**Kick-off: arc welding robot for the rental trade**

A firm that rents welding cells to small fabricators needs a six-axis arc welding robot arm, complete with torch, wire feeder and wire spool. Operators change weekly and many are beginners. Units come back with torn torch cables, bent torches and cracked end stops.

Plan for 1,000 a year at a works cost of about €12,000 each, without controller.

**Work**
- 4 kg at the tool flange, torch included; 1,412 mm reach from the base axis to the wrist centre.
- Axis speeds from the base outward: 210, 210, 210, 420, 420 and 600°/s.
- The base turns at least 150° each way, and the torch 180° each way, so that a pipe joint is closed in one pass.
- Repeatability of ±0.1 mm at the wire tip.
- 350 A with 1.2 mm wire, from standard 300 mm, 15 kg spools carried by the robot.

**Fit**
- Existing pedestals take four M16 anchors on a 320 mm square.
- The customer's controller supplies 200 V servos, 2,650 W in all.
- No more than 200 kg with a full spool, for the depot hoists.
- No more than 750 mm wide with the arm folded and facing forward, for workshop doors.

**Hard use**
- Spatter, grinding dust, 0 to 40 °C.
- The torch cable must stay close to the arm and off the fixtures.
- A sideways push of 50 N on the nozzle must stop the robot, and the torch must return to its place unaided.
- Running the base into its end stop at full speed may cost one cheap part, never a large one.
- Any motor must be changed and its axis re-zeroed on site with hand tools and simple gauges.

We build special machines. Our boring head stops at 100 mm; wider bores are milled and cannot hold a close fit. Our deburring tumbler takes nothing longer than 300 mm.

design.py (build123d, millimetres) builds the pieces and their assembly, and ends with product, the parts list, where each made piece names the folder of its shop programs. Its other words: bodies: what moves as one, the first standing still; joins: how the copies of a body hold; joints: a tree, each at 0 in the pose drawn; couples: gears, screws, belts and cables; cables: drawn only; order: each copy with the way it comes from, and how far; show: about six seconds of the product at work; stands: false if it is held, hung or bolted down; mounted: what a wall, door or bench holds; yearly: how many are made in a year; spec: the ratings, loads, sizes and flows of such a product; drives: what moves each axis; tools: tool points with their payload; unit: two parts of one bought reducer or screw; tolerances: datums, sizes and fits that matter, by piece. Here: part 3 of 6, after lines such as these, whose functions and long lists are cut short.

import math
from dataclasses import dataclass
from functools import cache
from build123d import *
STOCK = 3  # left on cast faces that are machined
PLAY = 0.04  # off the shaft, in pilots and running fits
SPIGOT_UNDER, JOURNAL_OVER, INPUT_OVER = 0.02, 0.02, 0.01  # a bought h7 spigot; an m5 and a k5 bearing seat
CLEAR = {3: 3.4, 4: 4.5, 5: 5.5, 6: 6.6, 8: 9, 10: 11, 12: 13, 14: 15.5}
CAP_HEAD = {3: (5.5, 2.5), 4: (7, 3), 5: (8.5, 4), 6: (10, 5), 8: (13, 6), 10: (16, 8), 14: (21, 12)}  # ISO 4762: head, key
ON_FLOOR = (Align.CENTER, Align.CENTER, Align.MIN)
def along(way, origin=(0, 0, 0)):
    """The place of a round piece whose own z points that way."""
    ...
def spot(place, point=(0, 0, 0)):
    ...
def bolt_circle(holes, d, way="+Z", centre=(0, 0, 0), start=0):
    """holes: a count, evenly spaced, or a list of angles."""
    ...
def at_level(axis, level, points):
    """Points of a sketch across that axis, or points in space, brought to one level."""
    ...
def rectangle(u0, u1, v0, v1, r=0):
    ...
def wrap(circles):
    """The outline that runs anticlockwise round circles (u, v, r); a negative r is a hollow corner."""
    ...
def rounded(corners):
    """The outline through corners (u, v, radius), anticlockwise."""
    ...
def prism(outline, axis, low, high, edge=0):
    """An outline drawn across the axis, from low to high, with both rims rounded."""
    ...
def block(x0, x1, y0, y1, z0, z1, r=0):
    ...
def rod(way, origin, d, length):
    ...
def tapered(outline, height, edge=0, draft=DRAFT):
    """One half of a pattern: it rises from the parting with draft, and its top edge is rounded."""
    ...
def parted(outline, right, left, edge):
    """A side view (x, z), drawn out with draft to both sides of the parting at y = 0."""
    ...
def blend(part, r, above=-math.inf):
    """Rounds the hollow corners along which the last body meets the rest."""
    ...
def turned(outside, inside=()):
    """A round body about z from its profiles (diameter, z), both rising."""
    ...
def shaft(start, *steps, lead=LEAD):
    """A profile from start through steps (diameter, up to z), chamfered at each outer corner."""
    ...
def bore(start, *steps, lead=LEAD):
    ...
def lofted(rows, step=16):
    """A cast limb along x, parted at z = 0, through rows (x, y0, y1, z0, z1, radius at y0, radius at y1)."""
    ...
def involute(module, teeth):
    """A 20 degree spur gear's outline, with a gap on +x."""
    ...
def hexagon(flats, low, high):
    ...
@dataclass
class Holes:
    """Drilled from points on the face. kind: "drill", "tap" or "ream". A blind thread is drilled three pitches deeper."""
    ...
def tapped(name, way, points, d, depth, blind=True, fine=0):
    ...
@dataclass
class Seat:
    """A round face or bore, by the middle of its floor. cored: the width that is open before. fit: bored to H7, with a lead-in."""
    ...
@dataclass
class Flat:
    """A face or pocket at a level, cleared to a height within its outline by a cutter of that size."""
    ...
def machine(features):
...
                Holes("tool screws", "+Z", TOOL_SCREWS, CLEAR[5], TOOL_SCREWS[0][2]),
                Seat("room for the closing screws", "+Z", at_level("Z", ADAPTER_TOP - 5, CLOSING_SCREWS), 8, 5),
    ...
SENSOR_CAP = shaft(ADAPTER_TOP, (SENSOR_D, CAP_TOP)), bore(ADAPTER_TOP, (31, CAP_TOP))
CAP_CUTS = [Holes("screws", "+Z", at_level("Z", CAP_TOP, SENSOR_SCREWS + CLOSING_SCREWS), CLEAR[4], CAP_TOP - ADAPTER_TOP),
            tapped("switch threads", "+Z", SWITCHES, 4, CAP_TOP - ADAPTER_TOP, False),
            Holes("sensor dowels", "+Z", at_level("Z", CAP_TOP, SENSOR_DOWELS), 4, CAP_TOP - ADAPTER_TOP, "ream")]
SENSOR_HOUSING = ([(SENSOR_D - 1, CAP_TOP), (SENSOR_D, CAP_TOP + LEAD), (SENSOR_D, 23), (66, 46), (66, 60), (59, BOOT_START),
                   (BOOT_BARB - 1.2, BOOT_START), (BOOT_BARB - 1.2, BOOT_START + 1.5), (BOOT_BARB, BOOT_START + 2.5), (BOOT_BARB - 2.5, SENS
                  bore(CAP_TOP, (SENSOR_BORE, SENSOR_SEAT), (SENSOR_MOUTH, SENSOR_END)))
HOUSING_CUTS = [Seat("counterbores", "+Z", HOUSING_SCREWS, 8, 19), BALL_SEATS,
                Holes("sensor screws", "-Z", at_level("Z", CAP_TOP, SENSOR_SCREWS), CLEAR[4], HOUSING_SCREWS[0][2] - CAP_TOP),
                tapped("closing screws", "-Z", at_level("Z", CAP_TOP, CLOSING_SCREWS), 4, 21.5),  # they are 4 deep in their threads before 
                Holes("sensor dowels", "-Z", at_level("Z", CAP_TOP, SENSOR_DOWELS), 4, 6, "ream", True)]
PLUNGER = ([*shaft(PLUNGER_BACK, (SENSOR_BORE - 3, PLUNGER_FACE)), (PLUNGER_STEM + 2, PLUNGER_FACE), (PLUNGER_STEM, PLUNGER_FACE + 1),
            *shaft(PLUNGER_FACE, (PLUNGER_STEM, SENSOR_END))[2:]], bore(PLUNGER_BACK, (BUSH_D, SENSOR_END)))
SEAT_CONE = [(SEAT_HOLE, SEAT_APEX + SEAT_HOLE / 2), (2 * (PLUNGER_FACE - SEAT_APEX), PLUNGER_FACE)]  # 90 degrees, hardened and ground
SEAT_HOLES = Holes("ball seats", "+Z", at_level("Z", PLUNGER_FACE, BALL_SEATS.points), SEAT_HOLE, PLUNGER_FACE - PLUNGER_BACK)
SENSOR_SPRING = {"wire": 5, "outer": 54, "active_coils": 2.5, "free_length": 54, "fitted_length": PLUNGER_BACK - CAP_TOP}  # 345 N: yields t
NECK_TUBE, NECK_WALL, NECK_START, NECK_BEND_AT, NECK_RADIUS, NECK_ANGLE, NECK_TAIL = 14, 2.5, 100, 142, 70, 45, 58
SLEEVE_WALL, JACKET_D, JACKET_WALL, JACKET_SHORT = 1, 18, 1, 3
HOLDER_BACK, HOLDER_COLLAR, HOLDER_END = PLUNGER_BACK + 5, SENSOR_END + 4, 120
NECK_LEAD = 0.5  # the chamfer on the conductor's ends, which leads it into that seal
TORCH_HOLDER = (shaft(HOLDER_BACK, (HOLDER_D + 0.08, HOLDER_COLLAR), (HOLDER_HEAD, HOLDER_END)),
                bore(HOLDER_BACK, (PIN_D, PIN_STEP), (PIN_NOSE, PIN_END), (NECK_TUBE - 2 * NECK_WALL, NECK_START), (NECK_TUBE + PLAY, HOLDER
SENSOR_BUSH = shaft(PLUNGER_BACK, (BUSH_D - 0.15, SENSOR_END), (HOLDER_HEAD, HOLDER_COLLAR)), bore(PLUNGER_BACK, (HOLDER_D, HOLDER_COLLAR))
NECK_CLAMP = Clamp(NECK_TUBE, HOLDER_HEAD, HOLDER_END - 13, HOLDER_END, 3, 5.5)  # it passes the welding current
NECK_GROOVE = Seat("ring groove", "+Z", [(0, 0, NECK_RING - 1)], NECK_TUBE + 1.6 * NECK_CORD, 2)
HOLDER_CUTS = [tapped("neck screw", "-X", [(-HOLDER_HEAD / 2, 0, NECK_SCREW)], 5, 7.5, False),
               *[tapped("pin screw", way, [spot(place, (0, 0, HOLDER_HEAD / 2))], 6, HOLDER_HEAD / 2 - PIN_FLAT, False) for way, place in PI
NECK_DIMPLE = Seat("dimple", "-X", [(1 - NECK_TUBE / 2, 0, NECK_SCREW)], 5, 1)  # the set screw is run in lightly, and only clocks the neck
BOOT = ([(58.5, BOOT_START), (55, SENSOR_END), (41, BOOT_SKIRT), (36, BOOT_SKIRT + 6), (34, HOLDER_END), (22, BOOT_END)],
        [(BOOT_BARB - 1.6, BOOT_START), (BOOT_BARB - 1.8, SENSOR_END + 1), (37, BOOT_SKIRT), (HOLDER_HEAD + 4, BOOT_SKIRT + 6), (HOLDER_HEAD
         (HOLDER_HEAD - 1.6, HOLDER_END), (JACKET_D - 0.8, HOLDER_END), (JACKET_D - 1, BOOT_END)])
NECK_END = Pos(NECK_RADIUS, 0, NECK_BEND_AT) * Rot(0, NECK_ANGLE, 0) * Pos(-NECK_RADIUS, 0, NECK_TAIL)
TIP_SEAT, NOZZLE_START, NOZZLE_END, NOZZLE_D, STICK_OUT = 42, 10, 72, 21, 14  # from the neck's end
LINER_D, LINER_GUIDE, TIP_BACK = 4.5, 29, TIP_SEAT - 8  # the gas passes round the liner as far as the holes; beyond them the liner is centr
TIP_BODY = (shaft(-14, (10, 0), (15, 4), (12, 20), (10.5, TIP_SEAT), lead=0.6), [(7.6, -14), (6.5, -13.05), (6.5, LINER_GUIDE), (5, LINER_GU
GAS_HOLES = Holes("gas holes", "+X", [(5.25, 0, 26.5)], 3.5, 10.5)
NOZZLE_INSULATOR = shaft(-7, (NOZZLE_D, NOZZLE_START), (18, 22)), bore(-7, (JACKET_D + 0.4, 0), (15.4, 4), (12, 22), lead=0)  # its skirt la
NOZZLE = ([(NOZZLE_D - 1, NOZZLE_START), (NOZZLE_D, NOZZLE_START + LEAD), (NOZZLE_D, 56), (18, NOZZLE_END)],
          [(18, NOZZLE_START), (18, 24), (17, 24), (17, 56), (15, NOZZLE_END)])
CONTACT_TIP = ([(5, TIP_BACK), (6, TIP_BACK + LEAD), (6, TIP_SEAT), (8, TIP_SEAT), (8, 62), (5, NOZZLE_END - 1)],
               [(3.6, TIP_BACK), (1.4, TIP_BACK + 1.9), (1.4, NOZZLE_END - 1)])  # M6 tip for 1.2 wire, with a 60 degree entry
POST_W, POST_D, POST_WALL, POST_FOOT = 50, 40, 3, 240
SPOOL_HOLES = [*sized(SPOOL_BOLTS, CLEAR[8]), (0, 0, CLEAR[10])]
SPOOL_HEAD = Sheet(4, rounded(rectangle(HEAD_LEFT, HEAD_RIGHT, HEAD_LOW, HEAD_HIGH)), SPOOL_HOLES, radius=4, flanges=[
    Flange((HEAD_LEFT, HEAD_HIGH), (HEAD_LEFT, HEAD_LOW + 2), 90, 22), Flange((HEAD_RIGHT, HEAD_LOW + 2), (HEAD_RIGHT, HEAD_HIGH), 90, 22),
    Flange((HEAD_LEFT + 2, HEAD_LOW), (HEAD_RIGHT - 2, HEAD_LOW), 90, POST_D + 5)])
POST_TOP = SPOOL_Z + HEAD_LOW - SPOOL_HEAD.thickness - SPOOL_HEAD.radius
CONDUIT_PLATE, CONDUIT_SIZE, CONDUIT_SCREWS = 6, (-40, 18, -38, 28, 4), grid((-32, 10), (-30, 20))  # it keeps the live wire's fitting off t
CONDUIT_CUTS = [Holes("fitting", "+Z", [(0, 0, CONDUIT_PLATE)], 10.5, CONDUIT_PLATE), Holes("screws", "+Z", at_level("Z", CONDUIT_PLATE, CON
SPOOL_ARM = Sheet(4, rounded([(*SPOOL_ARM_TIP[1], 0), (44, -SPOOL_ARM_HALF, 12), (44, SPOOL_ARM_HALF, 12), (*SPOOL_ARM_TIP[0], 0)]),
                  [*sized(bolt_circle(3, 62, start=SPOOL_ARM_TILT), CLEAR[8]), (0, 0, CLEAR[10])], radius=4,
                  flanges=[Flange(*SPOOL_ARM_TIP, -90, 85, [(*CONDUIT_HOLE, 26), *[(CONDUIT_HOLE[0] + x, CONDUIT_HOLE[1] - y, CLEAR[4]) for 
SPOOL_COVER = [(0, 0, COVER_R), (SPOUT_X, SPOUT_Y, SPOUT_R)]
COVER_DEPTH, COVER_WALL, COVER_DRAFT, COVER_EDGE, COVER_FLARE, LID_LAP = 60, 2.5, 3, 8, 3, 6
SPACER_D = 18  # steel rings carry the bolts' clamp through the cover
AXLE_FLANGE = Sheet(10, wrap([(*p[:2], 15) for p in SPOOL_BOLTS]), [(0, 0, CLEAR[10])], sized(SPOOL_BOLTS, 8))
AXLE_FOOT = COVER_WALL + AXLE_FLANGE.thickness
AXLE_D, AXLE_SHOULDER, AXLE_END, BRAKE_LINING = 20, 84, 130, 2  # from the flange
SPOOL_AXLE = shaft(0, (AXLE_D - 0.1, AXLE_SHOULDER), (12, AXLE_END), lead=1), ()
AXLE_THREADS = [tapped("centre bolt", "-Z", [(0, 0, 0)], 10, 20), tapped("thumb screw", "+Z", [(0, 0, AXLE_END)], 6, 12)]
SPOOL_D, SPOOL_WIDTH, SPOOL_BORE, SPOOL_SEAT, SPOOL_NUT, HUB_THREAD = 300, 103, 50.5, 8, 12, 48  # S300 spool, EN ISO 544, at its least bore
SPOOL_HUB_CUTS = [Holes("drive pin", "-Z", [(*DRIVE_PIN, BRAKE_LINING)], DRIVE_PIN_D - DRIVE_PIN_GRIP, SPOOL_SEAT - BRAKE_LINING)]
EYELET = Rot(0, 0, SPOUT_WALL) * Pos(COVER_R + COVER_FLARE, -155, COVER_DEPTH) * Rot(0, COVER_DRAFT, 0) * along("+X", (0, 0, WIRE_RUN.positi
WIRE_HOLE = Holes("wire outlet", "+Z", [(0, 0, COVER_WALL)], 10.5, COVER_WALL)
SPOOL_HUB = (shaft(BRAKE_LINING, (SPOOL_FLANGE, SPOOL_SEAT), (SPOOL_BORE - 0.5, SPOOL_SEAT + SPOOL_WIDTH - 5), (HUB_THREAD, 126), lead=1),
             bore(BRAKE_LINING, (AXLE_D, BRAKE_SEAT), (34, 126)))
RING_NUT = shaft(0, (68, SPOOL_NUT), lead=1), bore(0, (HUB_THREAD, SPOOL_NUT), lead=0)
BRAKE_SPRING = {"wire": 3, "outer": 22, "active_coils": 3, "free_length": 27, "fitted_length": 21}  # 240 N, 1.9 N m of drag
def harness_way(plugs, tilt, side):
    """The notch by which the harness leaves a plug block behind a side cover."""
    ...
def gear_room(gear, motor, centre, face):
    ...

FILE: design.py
@cache
def elbow_body():
    with BuildPart() as part:
        add(parted(wrap(ELBOW_WEB), STOCK - J3_FACE, MOTOR_FACE + STOCK, 8))
        add(prism(wrap(DRUM), "X", DRUM_BACK - 20, DRUM_FRONT + STOCK, 6).split(Plane.YZ.offset(DRUM_BACK - STOCK)))
        blend(part, 3)
        add(parted(rounded(J3_LUG), STOCK - J3_FACE, ZERO_LUG_LEFT, 2))
        add(prism(rounded(GAUGE_PAD), "Z", GAUGE_PAD_TOP - 13, GAUGE_PAD_TOP, 1.5))
        add(prism(rounded(BOX_PAD), "Z", BOX_PAD_TOP - 18, BOX_PAD_TOP, 3))
        recess = tapered(rounded(ELBOW_RECESS), 26, 4, 6)
        add(Plane.XZ.offset(-MOTOR_FACE - STOCK) * recess, mode=Mode.SUBTRACT)
        add(Plane.XZ.offset(STOCK - J3_FACE) * recess.mirror(Plane.XY), mode=Mode.SUBTRACT)
    return part.part


@cache
def elbow_rooms():
    with BuildPart() as drum:
        add(prism(wrap(BELT_ROOM), "X", DRUM_BACK - 12, J4_WALL - STOCK, 3))
        add(along("+X", on_j4(0)) * turned([(70, 130), (70, J4_SEAT + 7), (160, J4_SEAT + 7), (174, J4_SEAT + 14), (174, DRUM_FRONT - 26),
                                            (RING_PILOT - 8, DRUM_FRONT - 16), (RING_PILOT - 8, DRUM_FRONT + STOCK + 1)]))
        add(along("+X", on_j4(0)) * turned([(170, DRUM_BACK + 11), (180, DRUM_BACK + 16), (182, DRUM_FRONT - 20)], [(158, DRUM_BACK + 11), (150, DRUM_BACK + 16), (146, DRUM_FRONT - 20)]))
        add(prism(wrap(LOBE_ROOM), "X", J4_WALL + 6, DRUM_FRONT - 16, 5))
    with BuildPart() as box:
        add(prism(rounded(ELBOW_BOX), "Y", ELBOW_SIDE - 20, ELBOW_BOX_FLOOR, 4))
        add(harness_way(ELBOW_PLUGS, ELBOW_PLUG_TILT + 180, ELBOW_SIDE))
    return drum.part, box.part, gear_room(J3_GEAR, J3_MOTOR, (0, 0, 0), J3_FACE)


def make_elbow_housing():
    with BuildPart() as part:
        add(elbow_body())
        add(elbow_rooms(), mode=Mode.SUBTRACT)
        machine(ELBOW_CUTS)
    return part.part


@cache
def forearm_body():
    with BuildPart() as part:
        add(lofted(FOREARM_ROWS, 13))
        back = [(-450, -80, 0), (FOREARM_BACK + 80 * SLOPE, -80, 0), (FOREARM_BACK, 0, 0), (FOREARM_BACK + 80 * SLOPE, 80, 0), (-450, 80, 0)]
        add(prism(rounded(back), "Y", -150, 80), mode=Mode.SUBTRACT)
        add(rod("+X", (FOREARM_ROOT - 5 - STOCK, 0, 0), NECK_D, 24))
        add(Pos(0, 0, TIP_PAD_TOP - 14) * tapered(rounded(TIP_PAD), 14, 1.5))
    return part.part


@cache
def forearm_room():
    with BuildPart() as scoop:
        with BuildSketch():
            with BuildLine():
                Spline(*CABLE_SCOOP)
                Polyline(CABLE_SCOOP[-1], (CABLE_SCOOP[-1][0], 0), (FOREARM_ROOT - 10, 0), (FOREARM_ROOT - 10, CABLE_SCOOP[0][1]), CABLE_SCOOP[0])
            make_face()
        revolve(axis=Axis.X)
    with BuildPart() as part:
        add(lofted(FOREARM_ROOM, 25))
        for side in (-1, 1):
            add(block(-J5_CENTRES - 24, -J5_CENTRES + 24, J5_MOTOR_FACE - STOCK, -84, *sorted((side * 32, side * 62)), 4), mode=Mode.SUBTRACT)  # motor ledges
        add(prism(rounded(COUPLING_PAD), "Y", COUPLING_PAD_TOP, -70, 2), mode=Mode.SUBTRACT)
        add(along("+Y", J5_PAD) * turned([(18, -21), (26, 0)]), mode=Mode.SUBTRACT)
        add(block(-J5_CENTRES - 33, -J5_CENTRES + 33, -70, -38, -40, 40, 2.5))  # room for the motor's brake
        add(block(-J5_CENTRES - 34, -J5_CENTRES + 24, -60, -9, -26, 46, 2.5))  # and its encoder
        add(along("+X") * turned([(36, -398), (47, -386), (47, -376), (36, -368)]))  # where the leads leave the J4 tube
        add(prism(rounded(FOREARM_WINDOW), "Y", FOREARM_SIDE - 8, -112))
        add(prism(wrap([(-70, 0, 25), (0, 0, 30)]), "Y", BELT_SHELF, -108, 2))  # belt tunnel
        add(block(GUIDE_ENDS[0], GUIDE_ENDS[1] + 0.5, TUNNEL_WALL, J5_BELT, -GUIDE_HALF - 0.5, GUIDE_HALF + 0.5))
        add(prism(wrap([(GUIDE_ENDS[1] - 5, 0, 5), (0, 0, GUIDE_HALF)]), "Y", TUNNEL_WALL, J5_BELT))  # where the link turns into the J5 tube
        add(rod("+Y", (0, -110, 0), 62, 52))
        add(scoop.part)
    return part.part


def make_forearm():
    with BuildPart() as part:
        add(forearm_body())
        add(forearm_room(), mode=Mode.SUBTRACT)
        machine(FOREARM_CUTS)
    return part.part


@cache
def motor_hood_body():
    with BuildPart() as part:
        with Locations((0, 0, -STOCK)):
            add(tapered(rounded(rectangle(-GEARBOX_HALF, GEARBOX_HALF, -GEARBOX_HALF, GEARBOX_HALF, 8)), HOOD_FLANGE + STOCK, 1))
            add(tapered(rounded(rectangle(-HOOD_HALF, HOOD_HALF, -HOOD_HALF, HOOD_HALF, 14)), HOOD_HEIGHT + STOCK, 5, 1))
    return part.part


@cache
def motor_hood_room():
    half = HOOD_HALF - HOOD_WALL
    return Pos(0, 0, -STOCK) * tapered(rounded(rectangle(-half, half, -half, half, 10)), HOOD_HEIGHT - HOOD_WALL + STOCK, 3, 1)


def make_motor_hood():
    with BuildPart() as part:
        add(motor_hood_body())
        add(motor_hood_room(), mode=Mode.SUBTRACT)
        machine(HOOD_CUTS)
    return part.part


# ================================================================ milled pieces
def make_wrist_arm():
    with BuildPart() as part:
        add(prism(wrap(WRIST_OUTLINE), "Y", WRIST_OUTER, WRIST_INNER, WRIST_EDGE))
        machine(WRIST_CUTS)
    return part.part


def make_wrist_cover():
    with BuildPart() as part:
        extrude(wrap(WRIST_COVER), amount=WRIST_COVER_HEIGHT)
        fillet(part.edges().group_by(Axis.Z)[-1], WRIST_EDGE)
        extrude(wrap(WRIST_DOME), amount=DOME_TOP)
        fillet(part.edges().group_by(Axis.Z)[-1], DOME_EDGE)
        machine(WRIST_COVER_CUTS)
    return part.part


def make_forearm_cover():
    with BuildPart() as part:
        extrude(rounded(FOREARM_COVER), amount=FOREARM_COVER_HEAD)
        fillet(part.edges().group_by(Axis.Z)[-1], FOREARM_COVER_EDGE)
        machine(FOREARM_COVER_CUTS)
    return part.part

def make_wrist_head():
    with BuildPart() as part:
        add(prism(wrap(HEAD_OUTLINE), "X", HEAD_BACK, HEAD_FRONT))
        add(prism(rounded(GEARBOX_OUTLINE), "X", GEARBOX_BACK, HEAD_BACK))
        machine(HEAD_CUTS)
    return part.part


def make_wrist_nose():
    with BuildPart() as part:
        extrude(wrap(NOSE_OUTLINE), amount=NOSE_PLATE)
        with Locations((0, 0, NOSE_PLATE)):
            Cylinder(NOSE_COLLAR / 2, NOSE_LENGTH - NOSE_PLATE, align=ON_FLOOR)
        machine(NOSE_CUTS)
    return part.part


def make_feeder_insulator():
    with BuildPart() as part:
        extrude(rounded(rectangle(*INSULATOR_SIZE)), amount=INSULATOR)
        machine(INSULATOR_CUTS)
    return part.part


def make_conduit_plate():
    with BuildPart() as part:
        extrude(rounded(rectangle(*CONDUIT_SIZE)), amount=CONDUIT_PLATE)
        machine(CONDUIT_CUTS)
    return part.part


# ================================================================ round pieces
def lathe_piece(profiles, cuts=()):
    with BuildPart() as part:
        add(turned(*profiles))
        machine(cuts)
    return part.part


def keyway_top(d, key):
    """DIN 6885: from the axis to the keyway's floor in the hub. The flanks are a close fit, h9 in JS9, since a servo's key takes torque both ways."""
    return d / 2 + {3: 1.4, 5: 2.3, 6: 2.8}[key]


def gear_piece(profiles, module, teeth, span, key=0, cuts=()):
    with BuildPart() as part:
        add(turned(*profiles))
        with BuildSketch(Plane.XY.offset(span[0])):
            Circle(module * (teeth + 4) / 2)
            add(involute(module, teeth), mode=Mode.SUBTRACT)
        extrude(amount=span[1] - span[0], mode=Mode.SUBTRACT)
        if key:
            add(block(0, keyway_top(profiles[1][1][0], key), -key / 2, key / 2, profiles[1][0][1], profiles[1][-1][1]), mode=Mode.SUBTRACT)
        machine(cuts)
    return part.part


def make_j1_pinion():
    return gear_piece(J1_PINION, J1_MODULE, J1_PINION_TEETH, (PINION_FACE, PINION_END), J1_MOTOR.key)


def make_j6_pinion():
    return gear_piece(J6_PINION, J6_MODULE, J6_PINION_TEETH, (0, J6_PINION_HALF), GEARHEAD_KEY, PINION_CUTS)


def make_scissor_gear():
    return gear_piece(SCISSOR_GEAR, J6_MODULE, J6_PINION_TEETH, SCISSOR_SPAN, cuts=SCISSOR_CUTS)


def make_j6_spindle():
    return gear_piece(SPINDLE, J6_MODULE, J6_GEAR_TEETH, SPINDLE_TEETH, cuts=SPINDLE_CUTS)


def make_pulley(pulley):
    with BuildPart() as part:
        add(turned(*pulley.profiles))
        with BuildSketch():
            Circle(pulley.tip / 2 + 1)
            add(pulley.outline(), mode=Mode.SUBTRACT)
        extrude(amount=pulley.width, mode=Mode.SUBTRACT)
        machine([pulley.clamp])
    return part.part


def make_j4_motor_pulley():
    return make_pulley(J4_DRIVER)


def make_j4_pulley():
    return make_pulley(J4_DRIVEN)


def make_j5_motor_pulley():
    return make_pulley(J5_DRIVER)


def make_j5_pulley():
    return make_pulley(J5_DRIVEN)


def make_j1_cable_tube():
    return lathe_piece(J1_TUBE, J1_TUBE_CUTS)


J1_TUBE_CUTS = [Holes("flange screws", "-Z", bolt_circle(4, J1_TUBE_CIRCLE, centre=(0, 0, -J1_TUBE_FLANGE), start=45), CLEAR[4], J1_TUBE_FLANGE)]


def make_stop_pin():
    return lathe_piece(STOP_PIN)


def make_front_ring():
    return lathe_piece(FRONT_RING, RING_CUTS)


def make_j4_hub():
    return lathe_piece(J4_HUB, HUB_CUTS)


def make_j4_bearing_plate():
    return lathe_piece(J4_BEARING_PLATE, J4_PLATE_CUTS)


def make_j5_bearing_plate():
    return lathe_piece(J5_BEARING_PLATE, J5_PLATE_CUTS)


def make_j5_cable_tube():
    return lathe_piece(J5_TUBE, J5_TUBE_CUTS)


def make_tool_adapter():
    return lathe_piece(TOOL_ADAPTER, ADAPTER_CUTS)


def make_sensor_cap():
    return lathe_piece(SENSOR_CAP, CAP_CUTS)


def make_sensor_housing():
    return lathe_piece(SENSOR_HOUSING, HOUSING_CUTS)


def make_sensor_plunger():
    with BuildPart() as part:
        add(turned(*PLUNGER))
        machine([SEAT_HOLES])
        with Locations(*at_level("Z", 0, SEAT_HOLES.points)):
            add(turned(SEAT_CONE), mode=Mode.SUBTRACT)
    return part.part


def make_sensor_bush():
    return lathe_piece(SENSOR_BUSH)


def make_torch_holder():
    return lathe_piece(TORCH_HOLDER, [NECK_GROOVE, NECK_CLAMP, *HOLDER_CUTS])


def make_torch_boot():
    return lathe_piece(BOOT)


def make_tip_body():
    return lathe_piece(relieved(TIP_BODY, NECK_STUD, INSULATOR_STUD), [TIP_THREAD, GAS_HOLES])


def make_nozzle_insulator():
    return lathe_piece(relieved(NOZZLE_INSULATOR, NOZZLE_STUD))


def make_nozzle():
    return lathe_piece(NOZZLE)


def make_contact_tip():
    return lathe_piece(relieved(CONTACT_TIP, TIP_STUD))


def make_spool_axle():
    return lathe_piece(SPOOL_AXLE, AXLE_THREADS)


def make_spool_hub():
    return lathe_piece(relieved(SPOOL_HUB, HUB_STUD), SPOOL_HUB_CUTS)


def make_ring_nut():
    return lathe_piece(RING_NUT)


@dataclass
class Stud:
    """An outside thread about z, from its free end to its shoulder."""
    d: float
    pitch: float
    tip: float
    shoulder: float
    relief: float = 0

    @property
    def root(self):
        return round(self.d - 1.3 * self.pitch, 1)

    @property
    def end(self):
        return self.shoulder + math.copysign(self.relief, self.tip - self.shoulder)

    def threads(self):
        return [{"male": True, "d": self.d, "pitch": self.pitch, "from": (0, 0, self.tip), "to": (0, 0, self.end)}]


NECK_STUD, INSULATOR_STUD = Stud(10, 1, -14, 0, 2), Stud(12, 1, 20, 4, 2)
NOZZLE_STUD, TIP_STUD = Stud(18, 1, 22, NOZZLE_START, 2), Stud(6, 1, TIP_BACK, TIP_SEAT, 2)
HUB_STUD, AXLE_STUD = Stud(HUB_THREAD, 2, 126, SPOOL_SEAT + SPOOL_WIDTH - 5, 3), Stud(12, 1.75, AXLE_END, 100)
INSULATOR_THREAD = tapped("tip body thread", "+Z", [(0, 0, NOZZLE_STUD.tip)], INSULATOR_STUD.d, NOZZLE_STUD.tip - INSULATOR_STUD.shoulder, False, INSULATOR_STUD.pitch)
NOZZLE_THREAD = tapped("insulator thread", "-Z", [(0, 0, NOZZLE_START)], NOZZLE_STUD.d, 14, False, NOZZLE_STUD.pitch)
RING_NUT_THREAD = tapped("hub thread", "+Z", [(0, 0, SPOOL_NUT)], HUB_THREAD, SPOOL_NUT, False, HUB_STUD.pitch)
TIP_THREAD = tapped("tip thread", "+Z", [(0, 0, TIP_SEAT)], 6, 10)


def relieved(profiles, *studs):
    """The profiles with a relief groove between each thread and its shoulder."""
    outside = list(profiles[0])
    for stud in studs:
        k = outside.index((stud.d, stud.shoulder))
        groove = [(stud.d, stud.end), (stud.root, stud.end), (stud.root, stud.shoulder)]
        outside[k:k + 1] = groove if stud.tip < stud.shoulder else groove[::-1]
    return outside, profiles[1]


def make_spring(spring):
    with BuildPart() as part:
        with BuildSketch():
            Circle(spring["outer"] / 2)
            Circle(spring["outer"] / 2 - spring["wire"], mode=Mode.SUBTRACT)
        extrude(amount=spring["fitted_length"])
    return part.part


def make_sensor_spring():
    return make_spring(SENSOR_SPRING)


def make_scissor_spring():
    return make_spring(SCISSOR_SPRING)


def make_brake_spring():
    return make_spring(BRAKE_SPRING)


# ================================================================ tube, sheet and formed pieces
J4_TUBE_CUTS = [Flat("lead slot", "-Y", -J4_TUBE_D / 2 + 6, rounded(rectangle(*J4_TUBE_SLOT[:2], -J4_TUBE_SLOT[2] / 2, J4_TUBE_SLOT[2] / 2, 6)), 7, 10)]


def make_j4_cable_tube():
    with BuildPart() as part:
        with BuildSketch(Plane.YZ.offset(J4_TUBE_ENDS[0])):
            Circle((J4_TUBE_SEAT - PLAY) / 2)
            Circle(J4_TUBE_D / 2 - J4_TUBE_WALL, mode=Mode.SUBTRACT)
        extrude(amount=J4_TUBE_ENDS[1] - J4_TUBE_ENDS[0])
        machine(J4_TUBE_CUTS)
    return part.part


def make_lead_guide():
    with BuildPart() as part:
        with BuildSketch(Plane.YZ.offset(GUIDE_ENDS[0])):
            Polygon(*GUIDE_SECTION, align=None)
        extrude(amount=GUIDE_ENDS[1] - GUIDE_ENDS[0])
        machine([GUIDE_THREADS])
    return part.part


NECK_THREAD = 17
CONDUCTOR = (NECK_TUBE, NECK_WALL, NECK_START, NECK_TAIL)  # diameter, wall, start, length beyond the bend
NECK_SLEEVE = (NECK_TUBE + 2 * SLEEVE_WALL, SLEEVE_WALL, HOLDER_END, NECK_TAIL)
NECK_JACKET = (JACKET_D, JACKET_WALL, HOLDER_END + JACKET_SHORT, NECK_TAIL - JACKET_SHORT)


def swan_neck(d, wall, start, tail):
    with BuildPart() as part:
        with BuildLine(Plane.XZ):
            Line((0, start), (0, NECK_BEND_AT))
            bend = CenterArc((NECK_RADIUS, NECK_BEND_AT), NECK_RADIUS, 180, -NECK_ANGLE)
            Line(bend @ 1, bend @ 1 + (bend % 1) * tail)
        with BuildSketch(Plane.XY.offset(start)):
            Circle(d / 2)
            Circle(d / 2 - wall, mode=Mode.SUBTRACT)
        sweep()
    return part.part


def make_torch_neck():
    with BuildPart() as part:
        add(swan_neck(*CONDUCTOR))
        chamfer([end.outer_wire().edge() for end in part.faces().filter_by(GeomType.PLANE)], NECK_LEAD)
        add(NECK_END * rod("-Z", (0, 0, 0), NECK_STUD.d, NECK_THREAD), mode=Mode.SUBTRACT)
        machine([NECK_DIMPLE])
    return part.part


def make_neck_jacket():
    return swan_neck(*NECK_JACKET)


POST_CUTS = [Holes("access holes", "+Y", [(0, POST_D / 2, z) for z in POST_BOLTS], 15, POST_WALL),
             Holes("post bolts", "-Y", [(0, -POST_D / 2, z) for z in POST_BOLTS], CLEAR[8], POST_WALL)]


def make_spool_post():
    with BuildPart() as part:
        with BuildSketch(Plane.XY.offset(POST_FOOT)):
            RectangleRounded(POST_W, POST_D, 2 * POST_WALL)
            RectangleRounded(POST_W - 2 * POST_WALL, POST_D - 2 * POST_WALL, POST_WALL, mode=Mode.SUBTRACT)
        extrude(amount=POST_TOP - POST_FOOT)
        machine(POST_CUTS)
    return part.part


def make_box_lid():
    return sheet_piece(BOX_LID)


def gasket_piece(gasket):
    return sheet_piece(Sheet(GASKET, rounded(gasket.outline), gasket.holes, windows=[rounded(gasket.window)]))


def make_box_gasket():
    return gasket_piece(BOX_GASKET)


def make_hatch_gasket():
    return gasket_piece(HATCH_GASKET)


def make_connector_plate():
    return sheet_piece(CONNECTOR_PLATE)


def make_side_cover():
    return sheet_piece(SIDE_COVER)


def make_motor_lid():
    return sheet_piece(MOTOR_LID)


def make_rear_box():
    return sheet_piece(REAR_BOX)


def make_arm_cover():
    return sheet_piece(ARM_COVER)


def make_elbow_cover():
    return sheet_piece(ELBOW_COVER)


def make_belt_cover():
    return sheet_piece(BELT_COVER)


def make_j4_motor_plate():
    return sheet_piece(J4_MOTOR_PLATE)


def make_motor_plate():
    return sheet_piece(MOTOR_PLATE)


def make_feeder_bracket():
    return sheet_piece(FEEDER_BRACKET)


def make_spool_head():
    return sheet_piece(SPOOL_HEAD)


def make_spool_arm():
    return sheet_piece(SPOOL_ARM)


def make_axle_flange():
    return sheet_piece(AXLE_FLANGE)


def grommet_outside():
    half, depth = HARNESS_GAP / 2 + GROMMET_GRIP, NOTCH_DEPTH / 2 + GROMMET_GRIP
    return tapered(rounded([(-half, -depth, 1), (half, -depth, 1), (half, depth, NOTCH_CORNER), (-half, depth, NOTCH_CORNER)]), GROMMET_LENGTH, draft=1)


GROMMET_BORE = [(HARNESS_D + 4, 0), (HARNESS_D + 0.6, 5), (HARNESS_D, GROMMET_LENGTH)]


def make_harness_grommet():
    with BuildPart() as part:
        add(grommet_outside())
        add(turned(GROMMET_BORE), mode=Mode.SUBTRACT)
    return part.part


def tray_form(depth, flare, wall=0):
    """A tray's inside, or with a wall its outside, from its open rim at z = 0 up to its floor."""
    return tapered(wrap([(x, y, r + flare + wall) for x, y, r in SPOOL_COVER]), depth + wall, COVER_EDGE + wall, COVER_DRAFT)


COVER_FORM = (COVER_DEPTH - COVER_WALL, COVER_FLARE)
LID_FORM = (AXLE_FOOT + AXLE_END - COVER_DEPTH + LID_LAP, COVER_FLARE + COVER_WALL + 1)


def make_spool_cover():
    with BuildPart() as part:
        add(tray_form(*COVER_FORM, COVER_WALL))
        add(tray_form(*COVER_FORM), mode=Mode.SUBTRACT)
        mirror(about=Plane.XY.offset(COVER_DEPTH / 2), mode=Mode.REPLACE)
        with Locations(*at_level("Z", COVER_WALL, SPOOL_HOLES)):
            Hole(SPACER_D / 2 + 0.25)
        add(EYELET * WIRE_HOLE.cutters()[0], mode=Mode.SUBTRACT)
    return part.part


def make_spool_lid():
    with BuildPart() as part:
        add(tray_form(*LID_FORM, COVER_WALL))
        add(tray_form(*LID_FORM), mode=Mode.SUBTRACT)
        Hole(CLEAR[6] / 2)
    return part.part


BOARD_SIZE, BOARD_PLUGS = (60, 46, 1.6), [(8, 16), (-8, -16)]


def make_battery_board():
    with BuildPart() as part:
        with BuildSketch():
            Rectangle(*BOARD_SIZE[:2])
            with Locations(*BOARD_HOLES):
                Circle(1.6, mode=Mode.SUBTRACT)
        extrude(amount=BOARD_SIZE[2])
    return part.part


# ================================================================ bought drives
def motor_outline(motor, notched):
    """The square frame with its corners cut off; behind the flange they are notched for the screws."""
    half, corner = motor.square / 2, motor.bolt_circle / math.sqrt(8)
    cut = 2 * (half - corner) + (0.75 * CAP_HEAD[motor.bolt][0] + 0.5 if notched else -1.2 * motor.bolt)
    return rounded([(*spot(Rot(0, 0, 90 * k), p)[:2], motor.square / 25) for k in range(4) for p in ((half, half - cut), (half - cut, half))])


def ring_groove(ring, top):
    middle = ring + RING_CORD
    return turned(*[[(middle + s * RING_GROOVE, top - RING_DEPTH), (middle + s * RING_GROOVE, top)] for s in (1, -1)])


def pilot_groove(d, level):
    return turned(*[[(size, level + s * RING_GROOVE / 2) for s in (-1, 1)] for size in (d, d - 2 * RING_DEPTH)])

def make_stator(motor):
    with BuildPart() as part:
        add(prism(motor_outline(motor, False), "Z", -motor.flange, 0))
        add(prism(motor_outline(motor, True), "Z", -motor.stator, -motor.flange))
        add(turned(shaft(-1, (motor.pilot - PLAY, MOTOR_SPIGOT))))
        add(turned(bore(-motor.stator, (motor.shaft, 6 - motor.stator), (0.5 * motor.square + 1, -motor.flange - 2), (motor.shaft, MOTOR_SPIGOT), lead=0)), mode=Mode.SUBTRACT)
        machine([Holes("flange", "+Z", motor.bolts(), CLEAR[motor.bolt], motor.flange)])
        if motor.key:
            add(ring_groove(motor.pilot + 2, 0), mode=Mode.SUBTRACT)
    return part.part


def make_rotor(motor):
    d, disc = motor.shaft - PLAY, -motor.stator - 6
    with BuildPart() as part:
        add(turned(shaft(8 - motor.length, (d, disc), (0.6 * motor.square, disc + 4), (d, 6.1 - motor.stator), (0.5 * motor.square, -motor.flange - 2.1), (d, motor.reach))))
        if motor.key:
            add(rod("+Z", (0, 0, MOTOR_SPIGOT + 0.5), motor.shaft + 4, PINION_HUB - MOTOR_SPIGOT - 0.5))  # shoulder
            add(block(0, keyway_top(motor.shaft, motor.key) - 0.3, (PLAY - motor.key) / 2, (motor.key - PLAY) / 2, 10, motor.reach - 2))
        elif motor is J6_MOTOR:
            add(block(motor.shaft / 2 - 0.5, 10, -5, 5, 4, motor.reach), mode=Mode.SUBTRACT)
    return part.part


def make_brake(motor):
    back = -motor.stator - motor.brake
    with BuildPart() as part:
        add(prism(motor_outline(motor, True), "Z", back, -motor.stator, motor.square / 60))
        add(turned(bore(back, (motor.shaft + 1, -motor.stator - 6.2), (0.6 * motor.square + 2, -motor.stator), lead=0)), mode=Mode.SUBTRACT)
    return part.part


def make_encoder(motor, socket=None):
    x, _, z = motor.socket
    with BuildPart() as part:
        with Locations((0, 0, -motor.length)):
            Cylinder(0.44 * motor.square if motor.square > 100 else 0.36 * motor.square, motor.encoder, align=ON_FLOOR)
        fillet(part.edges().sort_by(Axis.Z)[0], motor.square / 20)
        add(socket or block(0, x, -motor.square / 7, motor.square / 7, z - 0.4 * motor.encoder, z + 0.4 * motor.encoder, 1.5))  # keyed socket
        add(rod("+Z", (0, 0, 7 - motor.length), motor.shaft + 1, motor.encoder), mode=Mode.SUBTRACT)
    return part.part


def plug_nose(over=0):
    deep, wide, long = PLUG_NOSE
    return block(-deep, 0, *[side * (size + over) / 2 for size in (wide, long) for side in (-1, 1)])


def make_j1_encoder():
    top, half = J1_SOCKET.position.Z, J1_PLUG_SIZE[2] / 2
    with BuildPart() as part:
        add(make_encoder(J1_MOTOR, block(0, J1_MOTOR.square / 2, -half, half, top, top + J1_SHELF)))
        add(J1_SOCKET * plug_nose(), mode=Mode.SUBTRACT)
    return part.part


def make_j6_encoder():
    with BuildPart() as part:
        add(make_encoder(J6_MOTOR))
        add(Pos(*J6_MOTOR.socket) * plug_nose(), mode=Mode.SUBTRACT)
    return part.part


def make_motor_plug(high, wide, long):
    with BuildPart() as part:
        add(block(0, high, -wide / 2, wide / 2, -long / 2, long / 2, 1.9))
        add(plug_nose(PLUG_GRIP))
    return part.part


def make_cycloid_case(gear):
    with BuildPart() as part:
        add(turned(shaft(-gear.spigot, (gear.pilot - SPIGOT_UNDER, 0), (gear.flange_d, gear.flange), (gear.pilot - 1, gear.nose)),
                   bore(-gear.spigot, (gear.output_d, 0), (gear.output_d - 10, gear.flange), (gear.output_d, gear.nose), lead=0)))
        add(pilot_groove(gear.pilot, -gear.spigot / 2), mode=Mode.SUBTRACT)
        machine([Holes("case", "+Z", gear.case_bolts("+Z", (0, 0, gear.flange)), CLEAR[gear.case_bolt], gear.flange)])
    return part.part


def carrier_threads(gear):
    return tapped("hub", "+Z", gear.hub_bolts("+Z", (0, 0, gear.output)), gear.hub_bolt, 24)


def make_cycloid_carrier(gear):
    d = gear.output_d - PLAY
    with BuildPart() as part:
        add(turned(shaft(-gear.spigot - 6, (d, -PLAY), (d - 10, gear.flange + PLAY), (d, gear.output)), bore(-gear.spigot - 6, (INPUT_D + 1, gear.output))))
        add(ring_groove(gear.hub_ring, gear.output), mode=Mode.SUBTRACT)
        machine([carrier_threads(gear), Holes("dowel hole", "+Z", [gear.hub_dowel("+Z", (0, 0, gear.output))], 8, 10, "ream", True)])
    return part.part


def make_input_gear(motor, length):
    with BuildPart() as part:
        add(turned(shaft(5, (INPUT_HUB_D, motor.reach + 5), (INPUT_D, length)), bore(5, (motor.shaft, motor.reach), (CLEAR[6], motor.reach + INPUT_END), (12, length))))
        add(block(0, keyway_top(motor.shaft, motor.key), -motor.key / 2, motor.key / 2, 5, motor.reach), mode=Mode.SUBTRACT)
    return part.part


def shaft_thread(reach, d):
    return tapped("shaft end", "+Z", [(0, 0, reach)], d, 2 * d + 3)


def make_keyed_rotor(motor):
    with BuildPart() as part:
        add(make_rotor(motor))
        machine([shaft_thread(motor.reach, 6)])
    return part.part


J1_CARRIER_THREADS = tapped("base", "-Z", bolt_circle(9, J1_HUB_CIRCLE, centre=(0, 0, J1_SEAT)), 10, 18)


def make_j1_case():
    under = TABLE_FOOT - J1_FLANGE
    with BuildPart() as part:
        add(turned(shaft(J1_SEAT + 10, (J1_CASE_D - 1, under), (J1_FLANGE_D, TABLE_FOOT), (J1_CASE_D - SPIGOT_UNDER, J1_REDUCER_TOP)),
                   bore(J1_SEAT + 10, (J1_CARRIER_D, under), (J1_CARRIER_D - 10, TABLE_FOOT), (J1_CARRIER_D, J1_REDUCER_TOP), lead=0)))
        add(pilot_groove(J1_CASE_D, J1_CASE_RING), mode=Mode.SUBTRACT)
        machine([Holes("case", "+Z", bolt_circle(8, J1_CASE_CIRCLE, centre=(0, 0, TABLE_FOOT), start=22.5), CLEAR[10], J1_FLANGE)])
    return part.part


def make_j1_carrier():
    d = J1_CARRIER_D - PLAY
    with BuildPart() as part:
        add(turned(shaft(J1_SEAT, (d, TABLE_FOOT - J1_FLANGE - PLAY), (d - 10, TABLE_FOOT + PLAY), (d, J1_REDUCER_TOP)),
                   bore(J1_SEAT, (J1_TUBE_D + 2, J1_SLEEVE_END), (J1_SLEEVE_D + 8, J1_SLEEVE_END + 8), (J1_SLEEVE_D, J1_REDUCER_TOP), lead=0)))
        add(ring_groove(J1_HUB_RING, J1_SEAT + RING_DEPTH), mode=Mode.SUBTRACT)
        machine([J1_CARRIER_THREADS, Holes("grease ways", "-Z", bolt_circle(3, 82, centre=(0, 0, J1_SEAT), start=80), 14, J1_REDUCER_TOP - J1_SEAT)])  # past the cranks
    return part.part


def make_centre_gear():
    span, end = (TABLE_TOP - PINION_END + 1, TABLE_TOP - PINION_FACE - 1), GEAR_ROOF + J1_BEARING[2]
    profiles = (shaft(J1_SLEEVE_END + PLAY, (J1_SLEEVE_D + 7, J1_SLEEVE_END + 8 - PLAY), (J1_SLEEVE_D - PLAY, span[0]), (J1_MODULE * (J1_GEAR_TEETH + 2), span[1]),
                      (J1_BEARING[0] + 5, GEAR_ROOF), (J1_BEARING[0] + INPUT_OVER, end), lead=0.3), bore(J1_SLEEVE_END + PLAY, (J1_TUBE_D + 2, end)))
    return gear_piece(profiles, J1_MODULE, J1_GEAR_TEETH, span)


J4_FIXED_THREADS = tapped("wall", "-Z", at_level("Z", BEARING_PLATE, J4_PLATE_CUTS[0].points), 5, 13.5)


def make_j4_circular_spline():
    """With the inner ring of the unit's crossed-roller bearing."""
    return lathe_piece((shaft(BEARING_PLATE, (J4_SPLINE_D - SPIGOT_UNDER, J4_BODY), (96 - PLAY, 33 + PLAY), (106, 39 - PLAY), lead=0.3),
                        bore(BEARING_PLATE, (81, 25), (J4_DRIVEN.bore + 5, 39 - PLAY), lead=0)), [J4_FIXED_THREADS])


def make_j4_flexspline():
    face = J4_OUTPUT - J4_SEAT
    return lathe_piece((shaft(J4_BODY + 1, (J4_FLANGE_D, face), (HUB_PILOT - PLAY, face + 3)), bore(J4_BODY + 1, (96, 33), (107, 39), (J4_DRIVEN.bore + 5, face + 3), lead=0)),
                       [Holes("hub", "+Z", bolt_circle(8, J4_OUTPUT_CIRCLE, centre=(0, 0, face)), CLEAR[5], J4_FLANGE)])


J4_BEARINGS = (BEARING_PLATE - J4_BEARING[2], J4_OUTPUT - J4_SEAT + HUB_BEARING)  # where each begins, from the unit's seat
J5_BEARINGS = (BEARING_PLATE - J5_BEARING[2], J5_OUTPUT - J5_SEAT)


def wave_generator(bearing, seats, start, cam, hollow):
    """The hollow input shaft, with a shoulder for each bearing. cam: diameter, from, to."""
    d, _, width = bearing
    end = seats[1] + width
    return lathe_piece((shaft(start, (d - PLAY, seats[0]), (d + INPUT_OVER, seats[0] + width), (d + 2.5, cam[1]), (cam[0], cam[2]), (d + 2.5, seats[1]), (d + INPUT_OVER, end), lead=0.3),
                        bore(start, (hollow, end))))


def make_j4_wave_generator():
    return wave_generator(J4_BEARING, J4_BEARINGS, J4_BELT - J4_SEAT, (80, 10, 24), 36)


J5_OUTPUT_THREADS = tapped("wrist", "+Z", bolt_circle(8, J5_OUTPUT_CIRCLE, centre=(0, 0, J5_OUTPUT - J5_SEAT), start=22.5), 3, 8, False)


def make_j5_circular_spline():
    return lathe_piece((shaft(BEARING_PLATE, (J5_BODY_D - PLAY, J5_BODY)), bore(BEARING_PLATE, (44, 14), (63, 20), (56, J5_BODY), lead=0)),
                       [Holes("forearm", "+Z", at_level("Z", J5_BODY, J5_PLATE_CUTS[0].points), CLEAR[3], J5_BODY - BEARING_PLATE),
                        Seat("counterbores", "+Z", at_level("Z", J5_HEADS, J5_PLATE_CUTS[0].points), 6, J5_BODY - J5_HEADS)])


def make_j5_flexspline():
    face = J5_OUTPUT - J5_SEAT
    return lathe_piece((shaft(14 + PLAY, (62, 20 - PLAY), (56 - PLAY, J5_BODY + 0.5), (J5_FLANGE_D - PLAY, face)), bore(14 + PLAY, (J5_DRIVEN.bore + 5, face - 1), (40, face))),
                       [J5_OUTPUT_THREADS])


def make_j5_wave_generator():
    return wave_generator(J5_BEARING, J5_BEARINGS, J5_BELT - J5_DRIVEN.width - J5_SEAT, (43, 6, 13), 19)


GEARHEAD = J6_SEAT - GEARBOX_BACK
GEARHEAD_SHOULDER = J6_CHAMBER + 1 - GEARBOX_BACK
GEARHEAD_END = GEARHEAD_SHOULDER + J6_PINION_WIDTH - 0.5
GEARHEAD_THREADS = [tapped("motor", "-Z", J6_MOTOR.bolts(), J6_MOTOR.bolt, 9), tapped("head", "+Z", bolt_circle(4, GEARHEAD_CIRCLE, centre=(0, 0, GEARHEAD), start=45), 3, 8)]


def make_gearhead_case():
    with BuildPart() as part:
        extrude(rounded(rectangle(-21, 21, -21, 21, 5)), amount=GEARHEAD)
        add(turned(shaft(GEARHEAD - 1, (GEARHEAD_PILOT - PLAY, GEARHEAD + 8))))
        add(turned(bore(0, (J6_MOTOR.pilot, 4), (29, 26), (14, GEARHEAD + 8), lead=0)), mode=Mode.SUBTRACT)
        machine(GEARHEAD_THREADS)
    return part.part


def make_gearhead_output():
    with BuildPart() as part:
        add(turned(shaft(20, (28, 26 - PLAY), (14 - PLAY, GEARHEAD_SHOULDER), (GEARHEAD_SHAFT - PLAY, GEARHEAD_END), lead=0.3)))
        add(block(0, keyway_top(GEARHEAD_SHAFT, GEARHEAD_KEY) - 0.2, (PLAY - GEARHEAD_KEY) / 2, (GEARHEAD_KEY - PLAY) / 2, GEARHEAD_SHOULDER, GEARHEAD_END - 1))
        machine([shaft_thread(GEARHEAD_END, 4)])
    return part.part


def make_gearhead_input():
    with BuildPart() as part:
        add(turned(shaft(4.1, (28, 19.9))))
        with BuildSketch():
            Circle(J6_MOTOR.shaft / 2)
            with Locations((J6_MOTOR.shaft / 2 - 0.48, 0)):
                Rectangle(2, J6_MOTOR.shaft, align=(Align.MIN, Align.CENTER), mode=Mode.SUBTRACT)
        extrude(amount=20, mode=Mode.SUBTRACT)
    return part.part


def make_belt(driver, driven, distance, width):
    with BuildPart() as part:
        with BuildSketch():
            add(wrap([(0, 0, driven.tip / 2 + BELT_BACK), (distance, 0, driver.tip / 2 + BELT_BACK)]))
            add(wrap([(0, 0, driven.tip / 2), (distance, 0, driver.tip / 2)]), mode=Mode.SUBTRACT)
        extrude(amount=width)
    return part.part


# ================================================================ bought wire feeder: on the insulator's top, x toward the torch
FEEDER_THREADS = tapped("foot", "-Z", at_level("Z", 0, FEEDER_SCREWS), 6, 10, False)
VALVE_PORT = tapped("gas valve", "+Z", [(-24, -29, 10)], 10, 8, False, 1)
FEED_MOTOR_THREADS = tapped("frame", "-Y", [(-98, 24, 30), (-98, 24, 72)], 5, 12)
TERMINAL_THREADS = tapped("terminal box", "+Z", [(-120, -29, 10), (-64, -29, 10)], 4, 10, False)
ROLL_AXIS = (ROLL_X, 0, WIRE_HEIGHT - ROLL_D / 2 - 0.5)


def make_feeder_frame():
    with BuildPart() as part:
        add(prism(rounded(rectangle(-142, -8, -42, 42, 6)), "Z", 0, 10))
        add(prism(rounded([(-138, 10, 0), (-12, 10, 0), (-12, 84, 8), (-50, 104, 12), (-138, 104, 12)]), "Y", 8, 24))
        for x0, x1 in ((-138, -104), (-48, -12)):  # inlet guide, power block
            add(block(x0, x1, -14, 10, 8, WIRE_HEIGHT + 16, 2))
        add(rod("-X", (-138, 0, WIRE_HEIGHT), 18, 22))
        add(rod("+X", (-12, 0, WIRE_HEIGHT), 28, 26))
        add(rod("+Y", (ROLL_X, -6, WIRE_HEIGHT + 15.5), 30, 15))  # pressure roll on its lever
        add(block(-128, -52, -10, 10, 94, 104, 2))
        add(Pos(-120, -2, 0) * turned(shaft(76, (8, 106), (20, 140), lead=1.5)))  # pressure knob
        add(along("+Y", ROLL_AXIS) * turned(bore(8, (10, 18), (21, 24), lead=0)), mode=Mode.SUBTRACT)
        machine([FEEDER_THREADS, VALVE_PORT, TERMINAL_THREADS, Holes("motor", "+Y", FEED_MOTOR_THREADS.points, CLEAR[5], 16)])
    return part.part


def make_feeder_motor():
    with BuildPart() as part:
        add(block(-136, -54, 24, 92, 16, 92, 10))
        add(along("+X", (-60, 62, 56)) * turned([(66, 0), (66, 62), (70, 62), (70, 92), (62, 102), (40, 106)]))
        machine([FEED_MOTOR_THREADS])
    return part.part


def make_feed_roll():
    return lathe_piece(([(ROLL_D, -6), (ROLL_D, -1), (ROLL_D - 1, 0), (ROLL_D, 1), (ROLL_D, 7.9), (10 - PLAY, 7.9), (10 - PLAY, 18.1), (20, 18.1), (20, 23.9)], ()))


def make_terminal_box():
    with BuildPart() as part:
        add(block(-128, -44, -42, -16, 10, 54, 2))
        machine([Seat("screws", "+Z", at_level("Z", 14, TERMINAL_THREADS.points), 8, 41), Holes("screws", "-Z", TERMINAL_THREADS.points, CLEAR[4], 4)])
    return part.part


def make_gas_valve():
    with BuildPart() as part:
        add(turned(shaft(-7, (10, 0), (22, 14), (28, 44), lead=1)))
        add(block(0, 16, -7, 7, 22, 38, 1))  # keyed socket
    return part.part


# ================================================================ standard parts
@cache
def make_screw(d, length):
    head, key = CAP_HEAD[d]
    with BuildPart() as part:
        add(turned([(0.8 * d, -length), (d, 0.1 * d - length), (d, 0), (head, 0), (head, 0.9 * d), (head - 0.2 * d, d)]))
        add(hexagon(key, 0.45 * d, d), mode=Mode.SUBTRACT)
    return part.part


def make_set_screw(d, length):
    with BuildPart() as part:
        add(turned([(0.76 * d, -length), (d, 0.12 * d - length), (d, 0)]))
        add(hexagon(d / 2, -0.4 * length, 0), mode=Mode.SUBTRACT)
    return part.part


def make_nut(d, flats, height):
    with BuildPart() as part:
        add(hexagon(flats, 0, height))
        Hole(d / 2)
    return part.part


def make_ring(inside, outside, height):
    with BuildPart() as part:
        Cylinder(outside / 2, height, align=ON_FLOOR)
        Hole(inside / 2)
    return part.part


def make_dowel(d, length):
    return lathe_piece((shaft(0, (d, length), lead=d / 10), ()))


def make_ball(d):
    with BuildPart() as part:
        Sphere(d / 2)
    return part.part


def make_o_ring(inside, cord=RING_CORD):
    with BuildPart() as part:
        Torus((inside + cord) / 2, cord / 2)
    return part.part


def make_lip_seal(inside, outside, height):
    return lathe_piece((shaft(0, (outside, height), lead=0.3), [(inside + 3, 0), (inside - 0.1, height / 2 - 0.5), (inside - 0.1, height / 2 + 0.5), (inside + 3, height)]))


def make_preload_washer(bearing):
    return make_ring(bearing[1] - 6, bearing[1] - 0.4, PRELOAD_WASHER)


def make_bearing_ring(bearing, outer):
    inside, outside, width = bearing
    race, low, high = (inside + outside) / 2, 0.3 * width, 0.7 * width
    track = lambda gap: [(race - 3 + gap, 0), (race - 3 + gap, low - gap), (race + 2 + gap, low - gap), (race + 2 + gap, high + gap), (race - 3 + gap, high + gap), (race - 3 + gap, width)]
    return lathe_piece((shaft(0, (outside, width), lead=0.3), track(PLAY)) if outer else (track(0), bore(0, (inside, width), lead=0.3)))


def make_stop_pad(height):
    with BuildPart() as part:
        Cylinder(PAD_D / 2, height, align=ON_FLOOR)
        fillet(part.edges().sort_by(Axis.Z)[-1], 3)
        add(rod("-Z", (0, 0, 0), 6, 10))
    return part.part


def make_lifting_eye():
    """DIN 580 M10."""
    with BuildPart() as part:
        add(turned([(10, -17), (10, 0), (25, 0), (25, 3), (14, 8)]))
        with Locations((0, 0, 22.5)):
            Torus(17.5, 4.8, rotation=(90, 0, 0))
    return part.part


def make_cable_clamp():
    """A two-hole strap over the welding lead and the gas hose."""
    with BuildPart() as part:
        add(prism(rounded(rectangle(-32, 32, -8, 8, 3)), "Z", 0, CLAMP_FOOT))
        add(prism(rounded([(-18, 0, 0), (18, 0, 0), (18, 28, 12), (-18, 28, 12)]), "Y", -8, 8))
        add(prism(rounded([(-16, 0, 0), (16, 0, 0), (16, 26, 10), (-16, 26, 10)]), "Y", -8, 8), mode=Mode.SUBTRACT)
        with GridLocations(CLAMP_SPAN, 0, 2, 1):
            Hole(CLEAR[4] / 2)
    return part.part


SADDLE_THREADS = tapped("cover", "-Z", at_level("Z", 0, pair((0, 0), CLAMP_SPAN, 0)), 4, 5, False)


def make_harness_saddle():
    r = HARNESS_D / 2
    with BuildPart() as part:
        add(prism(rounded(rectangle(-31, 31, -8, 8, 3)), "Z", 0, 5))
        for wall, mode in ((2, Mode.ADD), (0, Mode.SUBTRACT)):
            add(prism(wrap([(-r - wall, 0, 0), (r + wall, 0, 0), (0, r, r + wall)]), "Y", -8, 8), mode=mode)
        machine([SADDLE_THREADS])
    return part.part


PLUG_DEPTH, PLUG_HALF = 46, 21
PLUG_THREADS = tapped("cover", "+Z", at_level("Z", 0, pair((0, 0), PLUG_SCREWS, 90)), 4, 7)


def make_plug_block():
    with BuildPart() as part:
        add(block(-PLUG_HALF, PLUG_HALF, -PLUG_HALF, PLUG_HALF, -PLUG_DEPTH, -2, 4))
        for point in PLUG_THREADS.points:
            add(rod("-Z", point, 9, 8))
        machine([PLUG_THREADS])
    return part.part


def make_base_socket():
    with BuildPart() as part:
        extrude(rounded(rectangle(-21.5, 21.5, -46.5, 46.5, 4)), amount=4)
        extrude(rounded(rectangle(-21.5, 21.5, -36, 36, 5)), amount=29)
        add(block(-17, 17, -31, 31, 16, 30), mode=Mode.SUBTRACT)
        add(block(-16, 16, -30, 30, -14, 0))
        for y in (-22, 22):
            add(rod("+X", (-25, y, 12), 6, 50))  # latch pins
        with Locations(*SOCKET_SCREWS):
            Hole(CLEAR[4] / 2)
    return part.part


LUG_END = (0, -9, 14)


def make_earth_lug():
    with BuildPart() as part:
        extrude(wrap([(0, 0, 4), (*LUG_END[:2], 3)]), amount=1)
        add(rod("-Z", LUG_END, 5, LUG_END[2]))
        Hole(4.3 / 2)
    return part.part


def make_weld_socket():
    with BuildPart() as part:
        add(turned(shaft(-14, (20, 0), (30, 26), lead=1)))
        add(rod("+Z", (0, 0, 6), 13, 20), mode=Mode.SUBTRACT)
    return part.part


def make_elbow_fitting(d, flats, height, reach):
    with BuildPart() as part:
        add(hexagon(flats, 0, 5))
        add(turned(shaft(-0.6 * d - 2, (d, 0), (flats - 1, height + flats / 2), lead=1)))
        add(rod("+X", (0, 0, height), flats - 3, reach))
    return part.part


HOSE_ELBOW, DRAIN_BORE, DRAIN_TAIL = (10, 14, 12, 22), 6, 22
DRAIN_THREAD = tapped("plug", "+Z", [(0, 0, 14)], 10, 10, False, 1)


def make_drain_elbow():
    *_, height, reach = HOSE_ELBOW
    with BuildPart() as part:
        add(make_elbow_fitting(*HOSE_ELBOW))
        add([rod("-Z", (0, 0, height + 4), DRAIN_BORE + 1, 30), rod("+X", (0, 0, height), DRAIN_BORE, reach)], mode=Mode.SUBTRACT)
    return part.part


def make_drain_union():
    with BuildPart() as part:
        add(hexagon(17, 0, DRAIN_THREAD.points[0][2]))
        add(turned(shaft(-DRAIN_TAIL, (8, -11), (10, 1))))
        Hole(DRAIN_BORE / 2)
        machine([DRAIN_THREAD])
    return part.part


TERMINAL_HEIGHT, TERMINAL_REACH, TERMINAL_INSIDE = 18, 36, 28


def make_welding_terminal():
    """A brass elbow in an insulating body, with a clamping barrel for a 50 mm2 lead at each end."""
    with BuildPart() as part:
        add(make_elbow_fitting(20, 27, TERMINAL_HEIGHT, TERMINAL_REACH))
        add(turned(shaft(-TERMINAL_INSIDE, (17.5, 0))))
    return part.part


def make_bulkhead_fitting():
    with BuildPart() as part:
        add(hexagon(17, 0, 8))
        add(turned(shaft(-11, (10, 0), (13, 22), (16, 52)), bore(-11, (4, 52))))
        Hole(2)
    return part.part


BATTERY_THREADS = tapped("lid", "+Z", at_level("Z", 0, pair((0, 0), BATTERY_SCREWS, 0)), 3, 8)


def make_battery_pack():
    with BuildPart() as part:
        add(block(-29, 29, -25, 25, -12, 0, 1.5))
        for y in (-15.5, 0, 15.5):
            add(rod("+X", (-25, y, -14), 14.5, 50))
        machine([BATTERY_THREADS])
    return part.part


def make_grommet(hole, d=25.6):
    return lathe_piece(([(24, -9), (d, -8), (d, 0), (33, 0), (33, 1.5), (30, 3)], [(hole, -9), (hole, 3)]))


def make_edge_bush(inside, wall):
    return lathe_piece(([(inside + 2 * wall, -2), (inside + 2 * wall, 0), (inside - 0.1, 0), (inside - 0.1, 6)], [(inside + 1, -2), (inside - 1.6, -0.5), (inside - 1.6, 6)]))


def make_slot_edging():
    x0, x1, width = J4_TUBE_SLOT
    with BuildPart() as part:
        add(along("+X", (x0 - 1, 0, 0)) * make_ring(J4_TUBE_D - 2 * J4_TUBE_WALL - 0.6, J4_TUBE_D + 0.6, x1 - x0 + 2))
        add(prism(J4_TUBE_CUTS[0].outline, "Y", -J4_TUBE_D, J4_TUBE_CUTS[0].level), mode=Mode.INTERSECT)
        add(prism(rounded(rectangle(x0 + 1.5, x1 - 1.5, 1.5 - width / 2, width / 2 - 1.5, 4.5)), "Y", -J4_TUBE_D, 0), mode=Mode.SUBTRACT)
    return part.part


def make_hood_grommet():
    """Slit from its hole to its foot, to go over the lead."""
    (y, z), half = HOOD_ENTRY, HOOD_NOTCH / 2 + 0.2
    tongue = lambda r, foot: wrap([(y - r, foot, 0), (y + r, foot, 0), (y, z, r)])
    with BuildPart() as part:
        add(prism(tongue(half, 0), "X", -HOOD_HALF, HOOD_WALL - HOOD_HALF))
        add(prism(tongue(half + 2, HOOD_FLANGE + 1), "X", -HOOD_HALF - 1.5, -HOOD_HALF))
        add(prism(wrap([(y, z - 4, WRIST_LEAD / 2), (y, z, WRIST_LEAD / 2)]), "X", -GEARBOX_HALF, 0), mode=Mode.SUBTRACT)
        add(block(-GEARBOX_HALF, 0, y - 0.1, y + 0.1, 0, z), mode=Mode.SUBTRACT)
    return part.part


def make_wrist_grommet():
    """Slit from its hole to its top."""
    with BuildPart() as part:
        add(block(-NOTCH_HALF - 0.3, NOTCH_HALF + 0.3, NOTCH_FLOOR - NOTCH_LEAD, WRIST_INNER - NOTCH_LEAD + 0.3, -4, 4))
        Hole(WRIST_LEAD / 2)
        add(block(-0.1, 0.1, 0, 10, -4, 4), mode=Mode.SUBTRACT)
    return part.part


COUPLING_AXIS = along("+X", (0, 0, COUPLING_D / 2 + 0.5))


def make_lead_plug():
    with BuildPart() as part:
        add(COUPLING_AXIS * turned(shaft(-PLUG_LENGTH, (COUPLING_D - 3, 8 - PLUG_LENGTH), (COUPLING_D, 0), (COUPLING_NOSE + PLUG_GRIP, COUPLING_NOSE))))
    return part.part


def make_lead_socket():
    x, y, thickness = SOCKET_EAR
    with BuildPart() as part:
        extrude(wrap([(x, 0, 5), (x, y, 3.5)]), amount=thickness)
        with Locations((x, y)):
            Hole(CLEAR[3] / 2)
        add(COUPLING_AXIS * turned(shaft(0, (COUPLING_D, SOCKET_LENGTH))))
        add(COUPLING_AXIS * rod("+Z", (0, 0, 0), COUPLING_NOSE, COUPLING_NOSE + 0.5), mode=Mode.SUBTRACT)
    return part.part


def make_breather_cap():
    return lathe_piece(([(24, -8), (25.6, -7), (25.6, 0), (32, 0), (32, 23), (28, 25)], [(16, -8), (16, 20), (0, 20), (0, 25)]))


def make_hole_plug():
    return lathe_piece((shaft(0, (11.7, 6)), [(8, 0), (8, 4.5), (0, 4.5), (0, 6)]))


def make_thumb_screw():
    return lathe_piece((shaft(-12, (6, 0), (12, 10), (24, 15)), ()))


def make_grease_plug():
    with BuildPart() as part:
        add(turned(shaft(-8, (10, 0), (14, 3))))
        add(hexagon(5, -2, 3), mode=Mode.SUBTRACT)
    return part.part


def make_locking_nut(d, flats, height, top):
    with BuildPart() as part:
        add(make_nut(d, flats, height))
        add(turned([(0.94 * flats, height), (0.8 * flats, top)], [(d, height), (d, top)]))
    return part.part
